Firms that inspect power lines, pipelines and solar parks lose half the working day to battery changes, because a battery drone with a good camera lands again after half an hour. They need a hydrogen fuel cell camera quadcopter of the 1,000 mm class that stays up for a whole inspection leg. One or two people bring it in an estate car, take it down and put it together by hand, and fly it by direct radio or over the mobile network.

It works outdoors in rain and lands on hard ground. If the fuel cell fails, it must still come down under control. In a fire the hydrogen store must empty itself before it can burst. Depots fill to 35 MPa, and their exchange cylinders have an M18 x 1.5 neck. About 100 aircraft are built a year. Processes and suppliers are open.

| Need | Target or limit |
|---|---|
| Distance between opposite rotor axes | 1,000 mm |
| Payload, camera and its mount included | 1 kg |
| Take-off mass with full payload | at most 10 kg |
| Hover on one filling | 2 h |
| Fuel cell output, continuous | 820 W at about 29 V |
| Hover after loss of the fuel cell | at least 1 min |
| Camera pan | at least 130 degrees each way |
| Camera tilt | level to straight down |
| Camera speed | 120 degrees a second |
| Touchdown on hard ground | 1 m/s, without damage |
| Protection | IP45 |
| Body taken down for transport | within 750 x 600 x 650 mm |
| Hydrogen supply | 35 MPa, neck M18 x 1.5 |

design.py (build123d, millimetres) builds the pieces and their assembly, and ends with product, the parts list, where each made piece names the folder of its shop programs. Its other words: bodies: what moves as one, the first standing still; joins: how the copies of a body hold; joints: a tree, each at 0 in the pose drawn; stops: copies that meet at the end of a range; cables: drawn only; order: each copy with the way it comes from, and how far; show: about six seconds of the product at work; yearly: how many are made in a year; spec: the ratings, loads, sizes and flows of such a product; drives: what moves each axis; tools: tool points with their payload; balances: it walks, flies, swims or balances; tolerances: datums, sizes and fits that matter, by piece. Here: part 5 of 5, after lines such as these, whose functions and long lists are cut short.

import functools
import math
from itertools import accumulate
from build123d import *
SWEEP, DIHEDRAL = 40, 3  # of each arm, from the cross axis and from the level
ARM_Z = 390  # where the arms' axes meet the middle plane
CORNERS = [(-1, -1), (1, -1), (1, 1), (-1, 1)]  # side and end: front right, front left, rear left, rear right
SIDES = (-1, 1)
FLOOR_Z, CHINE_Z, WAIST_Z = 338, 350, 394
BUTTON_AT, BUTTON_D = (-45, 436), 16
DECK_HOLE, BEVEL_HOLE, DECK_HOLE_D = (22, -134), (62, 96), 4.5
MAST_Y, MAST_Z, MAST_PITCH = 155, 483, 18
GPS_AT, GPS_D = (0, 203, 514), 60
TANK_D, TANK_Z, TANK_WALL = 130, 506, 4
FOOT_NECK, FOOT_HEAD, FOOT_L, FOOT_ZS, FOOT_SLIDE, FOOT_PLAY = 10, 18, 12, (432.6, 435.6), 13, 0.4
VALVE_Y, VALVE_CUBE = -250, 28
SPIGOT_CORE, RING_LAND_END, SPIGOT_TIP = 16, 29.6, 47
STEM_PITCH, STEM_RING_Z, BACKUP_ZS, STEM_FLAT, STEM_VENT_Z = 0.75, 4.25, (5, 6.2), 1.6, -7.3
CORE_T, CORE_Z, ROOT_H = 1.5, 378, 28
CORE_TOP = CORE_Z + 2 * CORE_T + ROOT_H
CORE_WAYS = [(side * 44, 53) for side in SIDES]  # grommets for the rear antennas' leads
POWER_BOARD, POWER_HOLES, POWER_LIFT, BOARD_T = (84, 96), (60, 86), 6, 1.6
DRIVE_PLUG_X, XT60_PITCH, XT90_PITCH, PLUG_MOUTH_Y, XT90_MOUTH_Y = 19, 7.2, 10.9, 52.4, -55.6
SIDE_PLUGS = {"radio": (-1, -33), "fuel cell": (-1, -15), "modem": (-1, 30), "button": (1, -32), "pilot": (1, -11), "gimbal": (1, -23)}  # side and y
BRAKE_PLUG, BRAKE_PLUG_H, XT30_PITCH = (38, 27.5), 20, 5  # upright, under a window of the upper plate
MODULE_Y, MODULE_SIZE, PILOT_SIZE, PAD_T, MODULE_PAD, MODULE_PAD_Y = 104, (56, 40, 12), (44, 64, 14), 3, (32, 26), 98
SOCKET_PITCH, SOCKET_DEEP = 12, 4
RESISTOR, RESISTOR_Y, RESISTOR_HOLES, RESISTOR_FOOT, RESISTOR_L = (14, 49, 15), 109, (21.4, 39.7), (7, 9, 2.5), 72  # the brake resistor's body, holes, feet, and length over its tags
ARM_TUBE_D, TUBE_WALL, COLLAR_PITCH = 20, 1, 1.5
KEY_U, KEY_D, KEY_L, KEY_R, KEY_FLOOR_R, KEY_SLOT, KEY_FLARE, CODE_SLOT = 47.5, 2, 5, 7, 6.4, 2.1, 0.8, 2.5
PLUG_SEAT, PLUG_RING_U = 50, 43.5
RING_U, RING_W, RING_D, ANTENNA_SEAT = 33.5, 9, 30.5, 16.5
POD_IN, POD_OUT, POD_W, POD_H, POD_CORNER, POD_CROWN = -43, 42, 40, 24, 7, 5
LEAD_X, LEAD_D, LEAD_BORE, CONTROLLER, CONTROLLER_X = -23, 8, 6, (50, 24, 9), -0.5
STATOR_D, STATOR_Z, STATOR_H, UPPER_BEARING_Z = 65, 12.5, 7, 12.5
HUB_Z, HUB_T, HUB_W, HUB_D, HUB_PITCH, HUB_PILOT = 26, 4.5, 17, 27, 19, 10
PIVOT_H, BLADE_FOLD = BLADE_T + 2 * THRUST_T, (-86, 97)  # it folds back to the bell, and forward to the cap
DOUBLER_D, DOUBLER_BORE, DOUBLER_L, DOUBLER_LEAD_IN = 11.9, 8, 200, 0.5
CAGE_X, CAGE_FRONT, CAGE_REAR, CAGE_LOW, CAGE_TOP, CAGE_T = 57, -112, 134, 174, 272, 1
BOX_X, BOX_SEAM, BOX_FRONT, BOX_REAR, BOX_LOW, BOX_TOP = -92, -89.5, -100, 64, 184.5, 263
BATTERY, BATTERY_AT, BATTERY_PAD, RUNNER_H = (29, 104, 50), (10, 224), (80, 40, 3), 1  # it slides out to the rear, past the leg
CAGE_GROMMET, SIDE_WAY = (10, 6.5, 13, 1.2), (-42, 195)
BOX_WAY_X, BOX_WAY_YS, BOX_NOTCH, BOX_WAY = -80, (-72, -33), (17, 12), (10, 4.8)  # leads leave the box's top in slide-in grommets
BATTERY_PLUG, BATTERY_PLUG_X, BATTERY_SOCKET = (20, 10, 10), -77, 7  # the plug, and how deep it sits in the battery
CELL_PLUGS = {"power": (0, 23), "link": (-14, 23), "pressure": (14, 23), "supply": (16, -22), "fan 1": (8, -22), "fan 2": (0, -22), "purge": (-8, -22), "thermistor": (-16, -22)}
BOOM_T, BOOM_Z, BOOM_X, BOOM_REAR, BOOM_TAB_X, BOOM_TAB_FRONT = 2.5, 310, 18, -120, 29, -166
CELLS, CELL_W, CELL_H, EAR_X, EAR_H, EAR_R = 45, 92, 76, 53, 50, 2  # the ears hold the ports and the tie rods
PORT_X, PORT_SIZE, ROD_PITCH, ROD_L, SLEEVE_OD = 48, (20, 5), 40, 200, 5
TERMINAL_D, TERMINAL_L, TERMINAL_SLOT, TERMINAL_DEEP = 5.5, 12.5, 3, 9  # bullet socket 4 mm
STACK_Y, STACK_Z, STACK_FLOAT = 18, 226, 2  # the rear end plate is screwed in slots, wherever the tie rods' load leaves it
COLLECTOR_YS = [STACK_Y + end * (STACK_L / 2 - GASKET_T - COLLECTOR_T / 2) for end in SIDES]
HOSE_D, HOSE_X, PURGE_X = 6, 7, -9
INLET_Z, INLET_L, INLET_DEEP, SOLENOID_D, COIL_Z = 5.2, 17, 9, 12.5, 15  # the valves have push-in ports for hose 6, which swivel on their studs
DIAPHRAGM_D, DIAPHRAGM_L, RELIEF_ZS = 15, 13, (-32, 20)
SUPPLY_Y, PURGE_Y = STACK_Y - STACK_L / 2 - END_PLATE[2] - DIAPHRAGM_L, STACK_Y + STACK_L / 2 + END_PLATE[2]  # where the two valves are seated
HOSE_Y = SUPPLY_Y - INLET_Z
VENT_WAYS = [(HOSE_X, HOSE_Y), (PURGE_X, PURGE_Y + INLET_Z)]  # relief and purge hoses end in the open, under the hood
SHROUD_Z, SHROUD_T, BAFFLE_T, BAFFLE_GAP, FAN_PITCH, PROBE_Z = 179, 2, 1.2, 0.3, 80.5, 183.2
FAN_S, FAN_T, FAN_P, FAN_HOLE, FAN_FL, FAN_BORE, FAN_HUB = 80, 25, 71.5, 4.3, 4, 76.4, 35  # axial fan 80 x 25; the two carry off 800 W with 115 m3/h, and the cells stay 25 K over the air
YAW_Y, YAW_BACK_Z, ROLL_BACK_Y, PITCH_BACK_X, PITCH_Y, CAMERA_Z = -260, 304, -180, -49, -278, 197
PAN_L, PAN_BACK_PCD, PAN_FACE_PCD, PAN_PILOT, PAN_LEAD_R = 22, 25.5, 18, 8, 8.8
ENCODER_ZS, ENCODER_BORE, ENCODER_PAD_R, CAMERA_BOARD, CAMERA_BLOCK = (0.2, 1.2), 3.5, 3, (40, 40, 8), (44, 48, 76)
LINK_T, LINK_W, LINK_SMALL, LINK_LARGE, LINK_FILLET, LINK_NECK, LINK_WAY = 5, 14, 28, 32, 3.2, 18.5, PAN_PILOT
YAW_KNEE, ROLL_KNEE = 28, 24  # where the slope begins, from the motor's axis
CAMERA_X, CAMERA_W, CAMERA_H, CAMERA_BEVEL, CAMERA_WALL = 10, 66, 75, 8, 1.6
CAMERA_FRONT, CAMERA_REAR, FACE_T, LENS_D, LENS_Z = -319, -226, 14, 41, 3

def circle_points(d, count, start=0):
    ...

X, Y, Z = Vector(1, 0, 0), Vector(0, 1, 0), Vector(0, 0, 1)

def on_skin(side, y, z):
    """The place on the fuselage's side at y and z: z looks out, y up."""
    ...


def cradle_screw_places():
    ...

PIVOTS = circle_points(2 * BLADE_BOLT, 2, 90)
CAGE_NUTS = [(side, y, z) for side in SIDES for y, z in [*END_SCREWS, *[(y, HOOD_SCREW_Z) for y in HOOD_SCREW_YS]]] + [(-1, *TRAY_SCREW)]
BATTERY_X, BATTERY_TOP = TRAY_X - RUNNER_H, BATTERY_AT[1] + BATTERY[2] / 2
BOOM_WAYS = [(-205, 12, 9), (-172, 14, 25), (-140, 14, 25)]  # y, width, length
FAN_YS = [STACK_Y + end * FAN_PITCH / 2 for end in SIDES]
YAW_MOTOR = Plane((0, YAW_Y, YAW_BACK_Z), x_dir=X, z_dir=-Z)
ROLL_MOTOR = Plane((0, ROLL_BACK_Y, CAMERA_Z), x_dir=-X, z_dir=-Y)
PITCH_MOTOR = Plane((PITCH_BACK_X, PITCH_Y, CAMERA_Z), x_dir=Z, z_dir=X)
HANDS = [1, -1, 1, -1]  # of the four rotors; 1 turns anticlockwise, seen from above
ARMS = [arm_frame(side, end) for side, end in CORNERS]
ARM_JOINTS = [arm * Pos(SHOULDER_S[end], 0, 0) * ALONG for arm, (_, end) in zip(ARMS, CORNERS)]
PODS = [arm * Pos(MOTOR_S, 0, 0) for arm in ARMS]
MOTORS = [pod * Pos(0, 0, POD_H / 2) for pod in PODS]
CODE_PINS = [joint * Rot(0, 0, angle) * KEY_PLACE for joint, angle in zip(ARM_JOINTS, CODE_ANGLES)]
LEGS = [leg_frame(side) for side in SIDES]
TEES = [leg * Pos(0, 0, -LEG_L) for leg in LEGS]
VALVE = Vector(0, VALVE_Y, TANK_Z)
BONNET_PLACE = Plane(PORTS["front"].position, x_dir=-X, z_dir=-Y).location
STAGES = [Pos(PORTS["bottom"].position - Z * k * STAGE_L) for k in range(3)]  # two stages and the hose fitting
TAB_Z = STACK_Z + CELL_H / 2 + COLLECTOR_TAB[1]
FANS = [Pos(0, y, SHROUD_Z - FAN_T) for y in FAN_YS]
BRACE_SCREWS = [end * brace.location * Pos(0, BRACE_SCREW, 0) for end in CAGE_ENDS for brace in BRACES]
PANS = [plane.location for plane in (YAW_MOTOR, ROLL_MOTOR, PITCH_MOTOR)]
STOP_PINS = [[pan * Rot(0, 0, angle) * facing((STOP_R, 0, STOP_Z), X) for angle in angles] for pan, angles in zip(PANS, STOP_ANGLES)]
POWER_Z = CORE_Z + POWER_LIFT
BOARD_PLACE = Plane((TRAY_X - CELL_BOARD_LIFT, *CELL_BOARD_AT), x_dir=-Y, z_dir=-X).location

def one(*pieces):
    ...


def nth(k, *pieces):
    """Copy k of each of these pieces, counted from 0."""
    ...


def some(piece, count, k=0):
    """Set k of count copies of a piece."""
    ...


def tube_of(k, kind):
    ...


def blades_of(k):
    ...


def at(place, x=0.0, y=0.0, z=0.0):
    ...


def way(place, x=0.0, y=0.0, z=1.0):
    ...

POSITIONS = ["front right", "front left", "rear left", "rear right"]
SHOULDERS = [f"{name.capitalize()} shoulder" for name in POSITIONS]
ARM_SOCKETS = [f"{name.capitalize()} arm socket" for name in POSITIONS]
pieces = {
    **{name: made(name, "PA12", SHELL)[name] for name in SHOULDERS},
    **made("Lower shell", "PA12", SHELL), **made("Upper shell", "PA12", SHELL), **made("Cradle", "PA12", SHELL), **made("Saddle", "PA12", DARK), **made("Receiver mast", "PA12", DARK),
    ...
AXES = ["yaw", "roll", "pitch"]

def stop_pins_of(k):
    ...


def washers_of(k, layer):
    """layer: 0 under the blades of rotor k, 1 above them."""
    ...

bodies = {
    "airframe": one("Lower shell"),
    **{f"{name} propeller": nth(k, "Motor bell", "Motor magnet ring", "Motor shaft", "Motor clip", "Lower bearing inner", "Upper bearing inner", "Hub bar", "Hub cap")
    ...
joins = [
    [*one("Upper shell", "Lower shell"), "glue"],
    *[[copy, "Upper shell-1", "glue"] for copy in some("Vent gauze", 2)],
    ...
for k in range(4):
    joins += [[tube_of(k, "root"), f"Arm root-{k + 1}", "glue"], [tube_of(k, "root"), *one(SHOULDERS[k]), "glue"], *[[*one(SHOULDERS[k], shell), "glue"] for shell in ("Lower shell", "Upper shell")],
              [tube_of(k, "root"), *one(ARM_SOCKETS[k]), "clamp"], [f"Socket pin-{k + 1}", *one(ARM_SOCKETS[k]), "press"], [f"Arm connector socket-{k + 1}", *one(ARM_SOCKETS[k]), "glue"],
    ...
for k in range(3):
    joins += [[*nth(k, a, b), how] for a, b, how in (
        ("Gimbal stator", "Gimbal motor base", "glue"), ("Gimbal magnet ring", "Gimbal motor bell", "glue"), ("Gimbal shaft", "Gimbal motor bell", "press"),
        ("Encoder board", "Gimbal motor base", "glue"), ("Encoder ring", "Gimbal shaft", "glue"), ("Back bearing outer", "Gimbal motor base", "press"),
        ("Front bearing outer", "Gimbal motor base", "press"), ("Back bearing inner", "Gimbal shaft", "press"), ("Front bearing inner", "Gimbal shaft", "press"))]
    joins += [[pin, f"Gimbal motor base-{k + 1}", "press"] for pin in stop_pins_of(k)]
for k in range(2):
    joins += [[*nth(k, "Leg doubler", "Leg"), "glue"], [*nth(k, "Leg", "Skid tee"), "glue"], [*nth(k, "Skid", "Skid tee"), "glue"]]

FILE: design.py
joints = [
    *[{"name": f"{name} rotor", "type": "hinge", "on": "airframe", "moves": f"{name} propeller", "at": at(motor), "axis": way(motor)} for name, motor in zip(POSITIONS, MOTORS)],
    *[{"name": f"{name} fold {n + 1}", "type": "hinge", "on": f"{name} propeller", "moves": f"{name} blade {n + 1}", "at": at(motor, *pivot, HUB_Z + HUB_T + PIVOT_H / 2), "axis": way(motor, z=hand),
       "range": BLADE_FOLD, "holds_by": [washers_of(k, 1)[n], blades_of(k)[n]]} for k, (name, motor, hand) in enumerate(zip(POSITIONS, MOTORS, HANDS)) for n, pivot in enumerate(PIVOTS)],
    # The gimbal's controller keeps it within these ranges; its stop pins lie just beyond them
    *[{"name": f"gimbal {name}", "type": "hinge", "on": on, "moves": moves, "at": at(pan, z=PAN_L / 2), "axis": way(pan), "range": [-reach, reach]}
      for name, on, moves, pan, reach in zip(AXES, ("airframe", "yaw link", "roll link"), ("yaw link", "roll link", "camera"), PANS, (150, 85, 90))],
    *[{"name": f"fan {k + 1}", "type": "hinge", "on": "airframe", "moves": f"fan {k + 1} rotor", "at": at(fan), "axis": way(fan)} for k, fan in enumerate(FANS)],
    *[{"name": f"{name} arm lock", "type": "screw", "on": "airframe", "moves": f"{name} collar", "at": at(place, z=KEY_U), "axis": way(place), "pitch": COLLAR_PITCH,
       "range": [0, 6 * 360], "comes_out": True, "holds_by": nth(k, "Collar", "Arm plug")} for k, (name, place) in enumerate(zip(POSITIONS, ARM_JOINTS))],
    {"name": "shut-off valve", "type": "screw", "on": "airframe", "moves": "valve handle", "at": at(BONNET_PLACE), "axis": way(BONNET_PLACE, z=-1), "pitch": STEM_PITCH,
     "range": [0, 360], "holds_by": one("Stem O-ring", "Valve stem")},
]

# With its propeller a rotor reaches 4,700 rpm and 42 N on 21 V, to which the flight controller limits it; 3,200 rpm and 0.5 N m hover 8.2 kg
drives = [
    *[{"joint": f"{name} rotor", "by": nth(k, "Motor stator", "Motor magnet ring"), "rated": 0.7, "peak": 1.2, "speed": 4700 * 6} for k, name in enumerate(POSITIONS)],
    *[{"joint": f"gimbal {name}", "by": nth(k, "Gimbal stator", "Gimbal magnet ring"), "rated": 0.1, "peak": 0.2, "speed": 120} for k, name in enumerate(AXES)],
    *[{"joint": f"fan {k + 1}", "by": nth(k, "Fan frame", "Fan rotor"), "rated": 0.005, "peak": 0.01, "speed": 7400 * 6} for k in range(2)],
]


# ---- Order of assembly

UP, DOWN = (0, 0, 1), (0, 0, -1)


def put(copies, direction=None, travel=30):
    step = {"put": [copies] if isinstance(copies, str) else copies}
    return {**step, "from": tuple(direction), "travel": travel} if direction else step


def aside(name, steps, direction, travel):
    """A group that is built aside and then put in."""
    return [{"group": name, "steps": steps}, put(f"@{name}", direction, travel)]


def core_steps():
    """Each root tube is bonded and pinned in its root on the bench. The upper plate comes off through the open deck, which frees the power board."""
    roots = [step for k, arm in enumerate(ARMS) for step in aside(f"root {k + 1}", [put(nth(k, "Arm root")), put(tube_of(k, "root"), way(arm, 1, 0, 0)), put(nth(k, "Root pin"), way(arm))], UP, 40)]
    return [put("Core plate-1"), put(some("Board standoff", 4) + some("Core clinch nut", 2), DOWN), put(some("Post", 4), DOWN), put(some("Post screw", 4), UP), put("Leg bridge-1", DOWN), put(some("Bridge screw, thread lock", 4), UP),
            put("Power board-1", UP), put(some("Power board screw", 4), UP), put("Brake resistor-1", UP), put(some("Resistor screw", 2), UP),
            *roots, put(some("Core web", 2), UP, 40), put(some("Root screw, thread lock", 16) + some("Web screw, thread lock", 4), DOWN, 50),
            *aside("top plate", [put("Core plate-2"), put(some("Core clinch nut", 2, 1), DOWN)], UP, 30),
            put(some("Root screw, thread lock", 16, 1) + some("Web screw, thread lock", 4, 1) + some("Web bolt, thread lock", 2), UP, 45),
            put(some("Core grommet", 2) + one("Module pad", "Damping pad", "Radio seat"), UP), put(one("Flight controller", "Radio", "Cellular modem"), UP), put(some("Radio screw", 2), UP)]


def motor_steps(k):
    """The shaft is pressed into the upper bearing against a tube under its inner ring. The lower bearing follows, by a punch on both its rings, while the shaft's head stands on the anvil."""
    up, down = way(MOTORS[k]), way(MOTORS[k], z=-1)
    rotor = [put(nth(k, "Motor bell")), put(nth(k, "Motor magnet ring"), down), put(nth(k, "Motor shaft"), up, 35)]
    return [put(nth(k, "Motor base")), put(nth(k, "Upper bearing outer", "Upper bearing inner"), down), put(nth(k, "Motor stator", "Motor winding"), up),
            *aside(f"rotor {k + 1}", rotor, up, 35), put(nth(k, "Lower bearing outer", "Lower bearing inner"), down), put(nth(k, "Motor clip"), way(MOTORS[k], -1, 0, 0), 40)]


def arm_steps(k):
    out, inward, up, down, across = [way(ARMS[k], *v) for v in ((1, 0, 0), (-1, 0, 0), UP, DOWN, (0, 1, 0))]
    tube = [put(nth(k, "Arm plug")), put(tube_of(k, "arm"), out), put(nth(k, "Plug pin"), across), put(nth(k, "Key pin"), down), put(nth(k, "Code pin"), way(CODE_PINS[k])),
            put(nth(k, "Plug O-ring"), inward), put(nth(k, "Arm connector plug"), inward)]
    cover = [put(nth(k, "Pod cover")), put(f"Drain gauze-{k + 6}", up), put(nth(k, "Speed controller"), up)]
    pod = [put(nth(k, "Motor pod")), put(nth(k, "Lead bush"), down), *aside(f"motor {k + 1}", motor_steps(k), up, 30), put(some("Motor screw, thread lock", 4, k), down, 35), *aside(f"cover {k + 1}", cover, down, 30), put(some("Pod cover screw", 4, k), down)]
    return [put(one(SHOULDERS[k]), out, 140), put(one(ARM_SOCKETS[k]), out), put(nth(k, "Socket pin", "Socket screw"), across, 20), put(nth(k, "Arm connector socket"), out), put(nth(k, "Antenna ring"), out, 35),
            put(nth(k % 2, "Antenna" if k < 2 else "Cellular antenna"), down), put(nth(k, "Collar O-ring"), out), *aside(f"arm {k + 1}", tube, out, 30), put(nth(k, "Collar"), out, 280), *aside(f"pod {k + 1}", pod, out, 40), put(nth(k, "Pod pin", "Pod clamp screw"), across)]


def propeller_steps(k):
    up = way(MOTORS[k])
    return [put(nth(k, "Hub bar"), up), put(some("Hub screw, thread lock", 2, k), up), put(washers_of(k, 0), up), put(blades_of(k), up), put(washers_of(k, 1), up),
            put(nth(k, "Hub cap"), up), put(some("Blade bolt, thread lock", 2, k), up)]


def leg_steps(k):
    """The tee is bonded last, on a flat table, so the skids lie parallel wherever the socket's thread ends."""
    skid = [put(nth(k, "Skid tee")), put(nth(k, "Skid"), Y, 330), put(f"Skid cap-{2 * k + 1}", -Y), put(f"Skid cap-{2 * k + 2}", Y)]
    leg = [put(nth(k, "Leg")), put(nth(k, "Leg doubler"), way(LEGS[k]), DOUBLER_L + 10)]
    down = way(LEGS[k], z=-1)
    return [put(nth(k, "Leg socket"), down, 45), *aside(f"leg {k + 1}", leg, down, 45), put(nth(k, "Leg bolt"), way(LEGS[k], 1, 0, 0)), put(nth(k, "Leg nut"), way(LEGS[k], -1, 0, 0), 10),
            *aside(f"skid {k + 1}", skid, down, 35)]


def stack_steps():
    layers = [copy for k in range(CELLS) for copy in (f"Bipolar plate-{k + 1}", some("Port bridge", 2, k), *nth(k, "Membrane", "Cathode fin"))] + one("Closing plate")
    shroud = [put("Fan shroud-1"), *[put(nth(k, "Fan frame", "Fan rotor"), DOWN) for k in range(2)], put("Thermistor-1", -X),
              *[put(copy, X * side, 15) for copy, side in zip(some("Fan nut", 4), SIDES * 2)], put(some("Fan screw", 4), UP)]
    return [put("Stack end plate-1"), *[put(copy, Y, 10) for copy in ["End gasket-1", "Collector-1", *layers, "Collector-2", "End gasket-2"]], put(some("Tie rod sleeve", 4), Y, ROD_L),
            put("Stack end plate-2", Y), put(some("Tie rod", 4), Y, ROD_L),
            *[put(some(piece, 4, k), Y * end) for k, end in enumerate(SIDES) for piece in ("Tie rod washer", "Tie rod nut")],
            put(some("Stack terminal", 2), UP), put("Filter mat-1", UP, 50), put("Filter mat-2", DOWN, 50), put(some("Terminal cover", 2), UP),
            put("Diaphragm regulator-1", -Y), put("Supply valve-1", -Y), put("Relief valve-1", -X, 15), put("Purge valve-1", Y),
            *aside("fans", shroud, DOWN, 30), put(some("Shroud screw", 4), DOWN, 45)]


def cage_steps():
    nuts = [(copy, side) for copy, (side, _, _) in zip(some("Cage clinch nut", len(CAGE_NUTS)), CAGE_NUTS)]
    return [put("Cage-1"), *[put([copy for copy, s in nuts if s == side], X * -side, 10) for side in SIDES], put("Cage grommet-1", UP), put("Cage grommet-2", -X),
            *aside("stack", stack_steps(), DOWN, 110), put(some("Terminal boot", 2), UP),
            *aside("tray", [put("Side tray-1"), put(some("Tray insert", 4), -X), put("Drain gauze-5", -X)], -X, 30), put(some("Stack screw", 4) + one("Tray screw"), -X, 45), put(some("Stack screw", 4, 1), X),
            put("Fuel cell board-1", -X, 45), put(some("Cell board screw", 4) + some("Box grommet", 2), -X, 45)]


def cage_end_steps(k):
    steps = [put(nth(k, "Cage end"))]
    for n in (2 * k, 2 * k + 1):
        steps += [put(nth(n, "Brace screw"), way(BRACE_SCREWS[n]), 15), put(nth(n, "Brace nut"), way(BRACE_SCREWS[n], z=-1), 10)]
    return aside(f"cage end {k + 1}", steps, DOWN, 30)


def battery_steps():
    """Battery and lid go in last but for the propellers, past the leg, as they do in service."""
    return [put("Battery-1", Y, BATTERY[1] + 10), {"put": one("Battery plug"), "path": [(0, 0, BATTERY_SOCKET + 0.5), (-27, 0, 0)]},
            {"group": "lid", "steps": [put("Side box lid-1"), put("Battery pad-1", X)]}, {"put": ["@lid"], "path": [(-4, 0, 0), (0, BOX_REAR - BOX_FRONT + 10, 0)]}, put(some("Side box screw", 4), -X, 10)]


def valve_steps():
    bonnet = [put("Bonnet-1"), put("Back-up ring-1", Y), put("Stem O-ring-1", Y), put("Bonnet O-ring-1", Y), *aside("stem", [put("Valve stem-1"), put("Stem seat-1", Y)], Y, 35),
              put("Wing knob-1", -Y), put("Knob set screw-1", way(BONNET_PLACE, 0, 1, 0))]
    steps = [put("Valve body-1"), put("Neck nut-1", Y, 35), put("Neck O-ring-1", Y), *aside("shut-off", bonnet, -Y, 30)]
    for k, (unit, out) in enumerate((("Fill coupling", X), ("Pressure sensor", -X), ("Burst disc", Z))):
        steps += aside(unit.lower(), [put(one(unit)), put(nth(k, "Port O-ring"), -out)], out, 30)
    for k, stage in enumerate(("First stage", "Second stage")):
        piston = [put(nth(k, "Regulator piston")), put(nth(k, "Piston O-ring"), DOWN), put(nth(k, "Piston stem O-ring"), UP), put(f"{stage} seat-1", UP)]
        steps += [*aside(stage.lower(), [put(nth(k, "Regulator stage")), put(nth(k, "Stage O-ring"), UP)], DOWN, 30), put(f"{stage} spring-1", DOWN), *aside(f"piston {k + 1}", piston, DOWN, 40)]
    return [*steps, *aside("outlet", [put("Hose fitting-1"), put("Stage O-ring-3", UP)], DOWN, 30)]


def cradle_steps():
    saddles = [step for k in range(2) for step in aside(f"saddle {k + 1}", [put(nth(k, "Saddle")), put(some("Saddle insert", 2, k), DOWN)], UP, 50)]
    return [put("Cradle-1"), *[put(nth(k, "Cradle insert"), way(place)) for k, place in enumerate(cradle_screw_places())], put("Tail insert-1", UP),
            put("Receiver mast-1", UP), put(some("Mast screw", 2), DOWN), put("Satellite receiver-1", UP), *saddles, put(some("Saddle screw", 4), DOWN)]


def cylinder_steps():
    """As when it is changed for a full one."""
    return [{"group": "cylinder", "steps": [put("Hydrogen cylinder-1"), put("Cylinder shoe-1", (0, 0.6, -0.8)), *aside("valve", valve_steps(), -Y, 30)]},
            {"put": ["@cylinder"], "path": [(0, -FOOT_SLIDE, 0), (0, 0, 80)]}, put("Tail screw-1", UP)]


def pan_steps(k):
    """As in the rotors' motors, the second bearing goes in after the shaft, so that an anvil backs each inner ring."""
    face, back = way(PANS[k]), way(PANS[k], z=-1)
    rotor = [put(nth(k, "Gimbal motor bell")), put(nth(k, "Gimbal magnet ring"), back), put(nth(k, "Gimbal shaft"), face)]
    return [put(nth(k, "Gimbal motor base")), *[put(pin, way(place)) for pin, place in zip(stop_pins_of(k), STOP_PINS[k])],
            put(nth(k, "Front bearing outer", "Front bearing inner"), back), put(nth(k, "Gimbal stator", "Gimbal winding"), face),
            *aside(f"{AXES[k]} rotor", rotor, face, 30), put(nth(k, "Back bearing outer", "Back bearing inner"), back),
            {"put": nth(k, "Gimbal clip"), "path": [way(PANS[k], -5, 0, 0), way(PANS[k], z=-15)]}, put(nth(k, "Encoder ring"), back), put(nth(k, "Encoder board"), back)]


def gimbal_steps():
    face = [put("Camera face-1"), put("Lens window-1", -Y)]
    camera = [put("Camera case-1"), *aside("pitch motor", pan_steps(2), -X, 20), put(some("Gimbal link screw", 3, 2), X, 75), put("Gimbal controller-1", -Y, 110), put("Zoom camera-1", -Y, 100),
              put("Camera panel-1", X), *aside("face", face, -Y, 30), put(some("Face screw", 4), -Y)]
    return [put("Lower damper plate-1"), put("Yaw cap-1", UP), put(some("Yaw cap screw", 3), DOWN), *aside("yaw motor", pan_steps(0), DOWN, 30), put(some("Yaw motor screw", 3), UP),
            put(some("Damper ball", 4), UP), *aside("upper plate", [put("Upper damper plate-1"), put(some("Nose clinch nut", 4) + some("Catch pin", 2), UP)], UP, 30),
            put(some("Catch washer", 2), DOWN), put(some("Catch screw, thread lock", 2), DOWN),
            put("Yaw arm-1", DOWN), put(some("Gimbal link screw", 3) + nth(0, "Harness bush"), DOWN), put("Harness bush-2", Y), *aside("roll motor", pan_steps(1), -Y, 30), put(some("Gimbal motor screw", 3), Y),
            put("Roll arm-1", -Y, 10), put(some("Gimbal link screw", 3, 1) + nth(2, "Harness bush"), -Y), put("Harness bush-4", -X),
            *aside("camera", camera, X, 100), put(some("Gimbal motor screw", 3, 1), -X)]


order = [
    put("Lower shell-1"), put(some("Floor insert", 4) + some("Grommet", 2), DOWN), put(some("Drain gauze", 4), UP), *aside("core", core_steps(), UP, 100),
    *aside("upper shell", [put("Upper shell-1"), *[put(nth(k, "Vent gauze"), X * -side, 10) for k, side in enumerate(SIDES)]], UP, 60),
    *[step for k, side in enumerate(SIDES) for step in (put(nth(k, "Push button"), X * side), {"put": nth(k, "Button nut"), "path": [tuple(X * -side * 18), (0, 0, 60)]})],
    *cage_end_steps(0), *cage_end_steps(1), put(some("Hanger screw", 4), DOWN), put("Guard hoop-1", -Y, 140), put("Nose boom-1", -Y, 90), put(some("Boom screw", 4), DOWN, 15),
    *aside("cage", cage_steps(), DOWN, 110), *[put(some("Cage screw, thread lock", 4, k), X * side) for k, side in enumerate(SIDES)],
    put("Hood-1", DOWN), *[put(some("Hood screw", 2, k), X * side) for k, side in enumerate(SIDES)],
    *[step for k in range(2) for step in leg_steps(k)], *[step for k in range(4) for step in arm_steps(k)],
    *aside("gimbal", gimbal_steps(), DOWN, 40), put(some("Nose screw, thread lock", 4), UP, 15),
    # All leads are laid and plugged through the open deck before the cradle closes it
    *aside("cradle", cradle_steps(), UP, 80), *[put(nth(k, "Cradle screw"), way(place), 15) for k, place in enumerate(cradle_screw_places())],
    *cylinder_steps(), *battery_steps(), *[step for k in range(4) for step in propeller_steps(k)],
]

# Hydrogen: cylinder, shut-off valve, two piston stages (0.4 MPa), hose, relief valve, supply valve, diaphragm regulator (0.05 MPa), anodes, purge valve. 48 g an hour at 820 W.
#   Ahead of the shut-off valve, the relief plug empties the cylinder at 110 C or at 52 MPa, whichever comes first.
#   The relief valve opens at 0.65 MPa, so a leaking seat bursts neither hose nor cells. It and the purge valve vent through hoses, under the hood.
# Stack and battery have one lead for each pole; every other lead is a sheathed harness that holds its own return. Only the battery's plug is drawn, and no ties
#   Leads that pass a hole smaller than their plug are threaded first, and their crimped contacts are then clicked into the housing.
#   Silicone fills the gaps round the leads of fuselage, side box and motor pods, and the openings behind the gimbal's motors, but not their hollow shafts. The battery's leads are greased first, so that they still slide.
# Bus 21 to 44 V: the stack (45 cells, 29 V at 28 A; 50 A fuse) and the 7S battery (100 A fuse) each reach it through a row of switches and a row of ideal diodes, each row on its own gate line.
#   The battery's switches stay on in flight, so its diodes catch the bus at once when the stack sags or drops out. It floats at 28.4 V, just under the bus in hover, and the power board charges it.
#   Down to half charge it holds the bus at 25 V at full thrust, where the stack gives its rated 40 A and the battery 53 A. Both have a shunt: the flight controller reads the battery's volts and amps,
#   and the fuel cell board the stack's. Above 40 A that board has the flight controller ease the throttle; above 45 A for 2 s it opens the stack's switches.
#   The bus feeds four speed controllers (40 A; 6.7 A in hover, 23 A at full thrust) through the root and arm leads; each drives its motor by three phase leads of 1.3 mm2.
#   What braking rotors give back goes into the brake resistor, which the power board switches on at 46.4 V: under the controllers' 50 V, and over the idle stack's 44 V.
# 12 V, 3.5 A, from the power board: radio and fuel cell board. This switches both fans, both valves and the stack, and reads the pressure sensor, the thermistor, the stack's amps and the volts of stack and bus.
# 12 V, 3.5 A, from a converter and fuse of its own: the gimbal. Its harness, a loose bundle of micro-coax that takes the twist, passes the three encoder boards and hollow shafts unbroken.
#   A branch of it feeds each encoder board, which drives its motor.
# 5 V, 3 A, from the power board: modem and flight controller, which has the four throttle leads, the receiver, and links to radio, modem and fuel cell board.
#   The front antennas are the radio's, the rear ones the modem's.
# Both buttons latch. Pressed, the left one opens the switches of stack and battery: the bus and the drives are dead, and the supply valve shuts. A broken lead stops nothing in flight.
#   The right one disarms the rotors.

def lead(d, *points, finish="black rubber", bend=3.3, start="airframe", on="airframe"):
    """A cable in straight runs between points, its corners rounded to so many diameters."""
    points = [Vector(p) for p in points]
    stops = [(points[0], points[1] - points[0])]
    for before, corner, after in zip(points, points[1:], points[2:]):
        inward, outward = (corner - before).normalized(), (after - corner).normalized()
        half = math.radians(inward.get_angle(outward) / 2)
        run, rise = bend * d * math.tan(half), bend * d * (1 / math.cos(half) - 1)
        stops += [(corner - inward * run, inward), (corner + (outward - inward).normalized() * rise, inward + outward), (corner + outward * run, outward)]
    stops.append((points[-1], points[-1] - points[-2]))
    return {"d": d, "finish": finish, "through": [[on if k else start, [round(v, 2) for v in p], [round(v, 3) for v in heading.normalized()]] for k, (p, heading) in enumerate(stops)]}


BOARD_TOP = POWER_Z + BOARD_T
RISER_X, BILGE_Z = 50, FLOOR_Z + 16  # where leads rise beside the core, and where they lie under it
MODULE_Z = CORE_TOP + PAD_T + MODULE_SIZE[2] / 2
FRONT_WAY = COLLECTOR_YS[0]


def side_plug(name, z):
    """From a plug on the power board's side, out and then up or down to z."""
    side, y = SIDE_PLUGS[name]
    return [(side * POWER_BOARD[0] / 2, y, BOARD_TOP + 2.5), (side * RISER_X, y, BOARD_TOP + 2.5), (side * RISER_X, y, z)]


def pilot_socket(side, k):
    y, z = k * SOCKET_PITCH, CORE_TOP + PAD_T + PILOT_SIZE[2] / 2
    return [(side * (PILOT_SIZE[0] / 2 + 9), y, z), (side * (PILOT_SIZE[0] / 2 - SOCKET_DEEP), y, z)]


def module_socket(side, end, k):
    """end: -1 is the radio, 1 the modem; k counts outward from the middle socket."""
    y, z = end * (MODULE_Y + k * SOCKET_PITCH), MODULE_Z
    return [(side * (MODULE_SIZE[0] / 2 + 8), y, z), (side * (MODULE_SIZE[0] / 2 - SOCKET_DEEP), y, z)]


def cell_plug(name, out):
    """From a plug on the fuel cell board, straight out of it."""
    return [at(BOARD_PLACE, *CELL_PLUGS[name], BOARD_T + z) for z in (6, out)]


def up_from_box(name, x, y):
    """From the fuel cell board through the box's top and the front grommet, at x and y from its middle."""
    notch = (BOX_WAY_X - CELL_PLUGS[name][0] / 4, BOX_WAY_YS[0])
    return [*cell_plug(name, at(BOARD_PLACE, z=BOARD_T)[0] - notch[0]), (*notch, BOX_TOP - 6), (*notch, CAGE_TOP + 10), (x, FRONT_WAY + y, FLOOR_Z - 14), (x, FRONT_WAY + y, BILGE_Z)]


def into_cage(name, k):
    """From the fuel cell board through the side grommet, as one of five."""
    y, z = [a + b for a, b in zip(SIDE_WAY, circle_points(3.8, 5)[k])]
    return [*cell_plug(name, 21 - 2 * k), (at(BOARD_PLACE, z=BOARD_T + 21 - 2 * k)[0], y, z), (7.5 - CAGE_X, y, z)]


def arm_leads(k):
    side, end = CORNERS[k]
    arm, joint, pod, plug_z = ARMS[k], ARM_JOINTS[k], PODS[k], BOARD_TOP + 2.8
    turn, (way_x, way_y), riser = (DRIVE_PLUG_X / math.cos(math.radians(SWEEP)), 0, 0), CORE_WAYS[1], side * (40 if end < 0 else 45)
    return [
        lead(5.5, (side * DRIVE_PLUG_X, end * PLUG_MOUTH_Y, plug_z), at(arm, *turn), at(joint, z=37)),
        lead(1.2, at(joint, -4, 0, 37), at(arm, 31, 0, 4), (riser, end * 50, ARM_Z + 7), (riser, end * 2 * SOCKET_PITCH, CORE_TOP - 8), (riser, end * 2 * SOCKET_PITCH, pilot_socket(side, 0)[0][2]), pilot_socket(side, 2 * end)[1]),
        lead(1.2, at(joint, ANTENNA_SEAT - 9, 0, RING_U), at(joint, 3.6, 0, RING_U), at(arm, 31, 0, -3.6), (side * way_x, end * way_y, ARM_Z), (side * way_x, end * way_y, MODULE_Z), *module_socket(side, end, 0)),
        lead(5.5, at(joint, z=PLUG_SEAT), at(pod, -36), at(pod, CONTROLLER_X - CONTROLLER[0] / 2, 0, -5.5)),
        *[lead(2.6, at(pod, LEAD_X + x, y, CONTROLLER[2] - POD_H / 2), at(MOTORS[k], LEAD_X + x, y, STATOR_Z - 1.6)) for x, y in circle_points(3.1, 3, 180)],
    ]


def gimbal_lead(k, on, moves, knee):
    """From one encoder board through the hollow shaft and the link's window to the next."""
    held, holding = (YAW_MOTOR, ROLL_MOTOR, PITCH_MOTOR)[k:k + 2]
    along, gap = -holding.z_dir, LINK_T + 3.2
    inner, outer = held.offset(PAN_L + gap).origin, holding.offset(-gap).origin
    run = (outer - inner).dot(along)
    return lead(2, held.offset(ENCODER_ZS[1]).origin, inner, inner + along * (knee - 4), inner + along * run + held.z_dir * (run - knee - gap - 7), outer,
                holding.offset(ENCODER_ZS[0]).origin, start=on, on=moves)


def unbroken(*leads):
    """One cable of several lengths, which run into one another inside the hollow shafts."""
    first, last = leads[0]["through"][0], leads[-1]["through"][-1]
    return {**leads[0], "through": [first, *[stop for length in leads for stop in length["through"][1:-1]], last]}


def brake_lead(end, *points):
    """From the power board's upright plug over the upper plate, and down to one of the resistor's tags."""
    x, y, tag = BRAKE_PLUG[0], BRAKE_PLUG[1] + end * XT30_PITCH / 2, RESISTOR_Y + end * (RESISTOR_L / 2 - 1)
    return lead(2.6, (x, y, BOARD_TOP + BRAKE_PLUG_H), (x, y, BRAKE_Z), *[(px, py or tag, pz) for px, py, pz in points], (0, tag, CORE_Z + CORE_T + RESISTOR[2] / 2 + 1))


BRAKE_Z = CORE_TOP + 5.5
GIMBAL_BODIES = ["airframe", "yaw link", "roll link", "camera"]
PLUG_Z, TERMINAL_Z, FAN_Z = BOARD_TOP + 4.2, TAB_Z + TERMINAL_L - TERMINAL_SLOT - TERMINAL_DEEP, SHROUD_Z - FAN_T / 2
INSIDE_X, INSIDE_Z, CAMERA_BACK = 7.5 - CAGE_X, SHROUD_Z + 11, CAMERA_REAR - CAMERA_WALL
cables = [
    lead(HOSE_D, at(STAGES[2], z=-4), (0, VALVE_Y, BOOM_Z + 11), (HOSE_X, HOSE_Y, BOOM_Z + 11), (HOSE_X, HOSE_Y, STACK_Z + RELIEF_ZS[1] - INLET_DEEP), finish="white rubber", bend=3.7),
    lead(HOSE_D, (*VENT_WAYS[0], STACK_Z + RELIEF_ZS[0] + INLET_DEEP), (*VENT_WAYS[0], 159)),
    lead(HOSE_D, (INLET_L - INLET_DEEP - PORT_X, VENT_WAYS[1][1], STACK_Z), (*VENT_WAYS[1], STACK_Z), (*VENT_WAYS[1], 156)),

    *[lead(3.6, (0, y, TERMINAL_Z), (0, y, BILGE_Z + 6), (side * XT60_PITCH / 2, 72, BILGE_Z + 6), (side * XT60_PITCH / 2, 72, PLUG_Z), (side * XT60_PITCH / 2, PLUG_MOUTH_Y, PLUG_Z))
      for side, y in zip(SIDES, COLLECTOR_YS)],
    *[lead(4.5, (BOX_WAY_X + 2.4 * side, BOX_WAY_YS[1], BATTERY_TOP - BATTERY_SOCKET + BATTERY_PLUG[2]), (BOX_WAY_X + 2.4 * side, BOX_WAY_YS[1], CAGE_TOP + 12 - 2.4 * side), (3 * side, FRONT_WAY - 4.2, FLOOR_Z - 18 - 2.4 * side),
           (3 * side, FRONT_WAY - 4.2, FLOOR_Z + 10), (side * XT90_PITCH / 2, -76, CORE_Z - 10), (side * XT90_PITCH / 2, -76, PLUG_Z + 1), (side * XT90_PITCH / 2, XT90_MOUTH_Y, PLUG_Z + 1)) for side in SIDES],
    *[cable for k in range(4) for cable in arm_leads(k)],
    lead(2.2, *side_plug("radio", MODULE_Z), *module_socket(-1, -1, -1)), lead(2.2, *side_plug("modem", MODULE_Z), *module_socket(-1, 1, -1)),
    lead(2.2, *side_plug("pilot", CORE_TOP + 10), *pilot_socket(1, 0)),
    *[lead(1.6, *pilot_socket(1, end)[::-1], *module_socket(1, end, -1)) for end in SIDES],
    lead(1.6, *side_plug("button", CORE_TOP + 12), (40, BUTTON_AT[0], CORE_TOP + 17), (40, *BUTTON_AT), at(on_skin(1, *BUTTON_AT), z=-18)),
    lead(1.6, at(on_skin(-1, *BUTTON_AT), z=-18), (-40, *BUTTON_AT), (-42, 0, CORE_TOP + 10), pilot_socket(-1, 0)[1]),
    lead(2, (0, MAST_Y + 45, GPS_AT[2]), (0, MAST_Y, MAST_Z + 4.6), (0, MAST_Y, CORE_TOP + 17), (-40, 100, CORE_TOP + 17), (-40, SOCKET_PITCH, CORE_TOP + 10), pilot_socket(-1, 1)[1]),
    lead(2.2, *up_from_box("power", -5, 2), *side_plug("fuel cell", BILGE_Z)[::-1]),
    lead(1.6, *up_from_box("link", -2.5, 5), (-44, -8, BILGE_Z), (-45, -8, CORE_TOP + 10), *pilot_socket(-1, -1)),
    lead(1.6, *up_from_box("pressure", 5, 2), (-DECK_HOLE[0] + 16, DECK_HOLE[1], BILGE_Z), (-DECK_HOLE[0], DECK_HOLE[1], CORE_TOP), (-DECK_HOLE[0], DECK_HOLE[1], 441), (-24, -183, 452), (-33.5, -205, TANK_Z), (-33.5, VALVE_Y + 11.5, TANK_Z)),
    *[lead(1.6, *into_cage(f"fan {k + 1}", k + 1), (INSIDE_X, y, INSIDE_Z), (INSIDE_X, y, FAN_Z), (0.2 - FAN_S / 2, y, FAN_Z)) for k, y in enumerate(FAN_YS)],
    lead(1.6, *into_cage("supply", 0), (INSIDE_X, SUPPLY_Y - COIL_Z, INSIDE_Z), (PORT_X, SUPPLY_Y - COIL_Z, INSIDE_Z), (PORT_X, SUPPLY_Y - COIL_Z, STACK_Z - SOLENOID_D / 2)),
    lead(1.6, *into_cage("purge", 3), (INSIDE_X, PURGE_Y + COIL_Z, INSIDE_Z + 5), (-PORT_X, PURGE_Y + COIL_Z, STACK_Z - SOLENOID_D / 2)),
    lead(1.6, *into_cage("thermistor", 4), (INSIDE_X - 3.5, STACK_Y, PROBE_Z), (-PORT_X, STACK_Y, PROBE_Z)),
    brake_lead(-1, (0, None, BRAKE_Z)), brake_lead(1, (12, 62, BRAKE_Z), (12, 76, CORE_TOP - 8), (0, None, CORE_TOP - 8)),
    unbroken(lead(2, module_socket(-1, -1, 1)[1], (-42, -MODULE_Y - SOCKET_PITCH, MODULE_Z), (-49, -46, MODULE_Z), (-49, -46, BILGE_Z + 5), (2, FRONT_WAY + 5.5, BILGE_Z + 5), (2, FRONT_WAY + 5.5, BOOM_Z + 6), (-8, CAGE_FRONT, BOOM_Z + 6),
                  (-8, -170, BOOM_Z + 6), (0, BOOM_WAYS[0][0] + 4, BOOM_Z + BOOM_T + 2), (0, BOOM_WAYS[0][0] - 4, BOOM_Z - 2), (0, YAW_Y, BOOM_Z - 1.5), (0, YAW_Y, YAW_BACK_Z - PAN_L / 2)),
             gimbal_lead(0, *GIMBAL_BODIES[:2], YAW_KNEE), gimbal_lead(1, *GIMBAL_BODIES[1:3], ROLL_KNEE),
             lead(2, PITCH_MOTOR.offset(ENCODER_ZS[1]).origin, (-17, PITCH_Y, CAMERA_Z), (-17, CAMERA_BACK - 4, CAMERA_Z), (CAMERA_X - CAMERA_BOARD[0] / 2, CAMERA_BACK - 4, CAMERA_Z), start="roll link", on="camera")),
    lead(1.6, *side_plug("gimbal", BILGE_Z), (-0.2, FRONT_WAY + 3.2, BILGE_Z), (-0.2, FRONT_WAY + 3.2, BOOM_Z + 9), (-6, CAGE_FRONT, BOOM_Z + 6), (-6, -170, BOOM_Z + 6),
         (2, BOOM_WAYS[0][0] + 4, BOOM_Z + BOOM_T + 2), (2, BOOM_WAYS[0][0] - 4, BOOM_Z - 2), (ENCODER_PAD_R, YAW_Y + 5, BOOM_Z - 2), (ENCODER_PAD_R, YAW_Y, YAW_BACK_Z - ENCODER_ZS[0])),
    *[lead(0.8, at(pan, -1.1, 0, -1.6), at(pan, -ENCODER_PAD_R, 0, ENCODER_ZS[0]), start=body, on=body) for pan, body in zip(PANS, GIMBAL_BODIES)],
    lead(2, (CAMERA_X, CAMERA_BACK - CAMERA_BOARD[2], CAMERA_Z), (CAMERA_X, CAMERA_FRONT + 2 + CAMERA_BLOCK[2], CAMERA_Z), start="camera", on="camera"),
    *[lead(1.5, at(pan, 0, -PAN_LEAD_R, ENCODER_ZS[1]), at(pan, 0, -PAN_LEAD_R, 8), start=body, on=body) for pan, body in zip(PANS, GIMBAL_BODIES)],
]

product = {
    "name": "Hydrogen fuel cell camera quadcopter",
    "yearly": 100,
    "pieces": pieces, "bodies": bodies, "joins": joins, "joints": joints, "drives": drives, "order": order, "cables": cables,
    "stops": [{"joint": "shut-off valve", "at": turn, "between": one(*pair)} for turn, pair in ((0, ("Valve stem", "Bonnet")), (360, ("Stem seat", "Valve body")))],
    "tools": [{"on": "Nose boom-1", "at": [0, YAW_Y, BOOM_Z], "payload_kg": 1}],  # the gimbal that is drawn is 0.54 kg of this payload
    "tolerances": {piece: {"features": [{"at": [d / 2, 0, z], "size": size} for d, z in seats]} for piece, size, seats in (  # the seats of bearings and bells
        ("Motor shaft", "js6", [(6, 9), (8.03, 24)]), ("Motor base", "JS6", [(14.99, 2.5), (12.99, 15)]),
        ("Gimbal shaft", "js6", [(5, 10), (6.53, 20)]), ("Gimbal motor base", "JS6", [(12.99, 6), (10.99, 14)]))},
    "balances": True,
    "show": [
        {"move": {**{f"{name} rotor": hand * turns * 360 for name, hand in zip(POSITIONS, HANDS)}, "fan 1": turns * 360, "fan 2": turns * 360,
                  "gimbal yaw": yaw, "gimbal roll": roll, "gimbal pitch": pitch}, "seconds": 1.5, "steady": True}
        for turns, yaw, roll, pitch in ((3, 80, 0, 30), (7, -80, 25, 45), (11, 0, -25, 90), (15, 0, 0, 0))],
    "spec": {"grams": 6600 + 540,  # the aircraft, and the camera gimbal drawn with it
             "volts": 29, "watts": 820, "mates": [["Valve body-1", "M18x1.5"]],
             "ip": 45,  # gauze and silicone keep a 1 mm wire out; filter foam shuts in the stack's live edges; rain that passes the vents drains off, and the boards are varnished
             "run_hours": 2,  # without the gimbal; 1.75 with it
             "loads": [{"on": "Nose boom-1", "newtons": 82, "way": DOWN, "at": [0, YAW_Y, BOOM_Z]}, {"in": "Valve body-1", "bar": 350},
                       *[{"on": f"Motor pod-{k + 1}", "newtons": 42, "way": way(motor), "at": at(motor)} for k, motor in enumerate(MOTORS)],
                       *[{"on": f"Skid tee-{k + 1}", "newtons": 290, "way": UP, "at": at(tee)} for k, tee in enumerate(TEES)]],  # a touchdown at 1 m/s
             "flows": [{"of": "hydrogen", "bar": 350, "in": at(Pos(VALVE), y=SPIGOT_TIP - 2), "out": at(STAGES[2], z=-2), "open": {"shut-off valve": 0}, "shut": {"shut-off valve": 360}, "bore": 1}]},
}
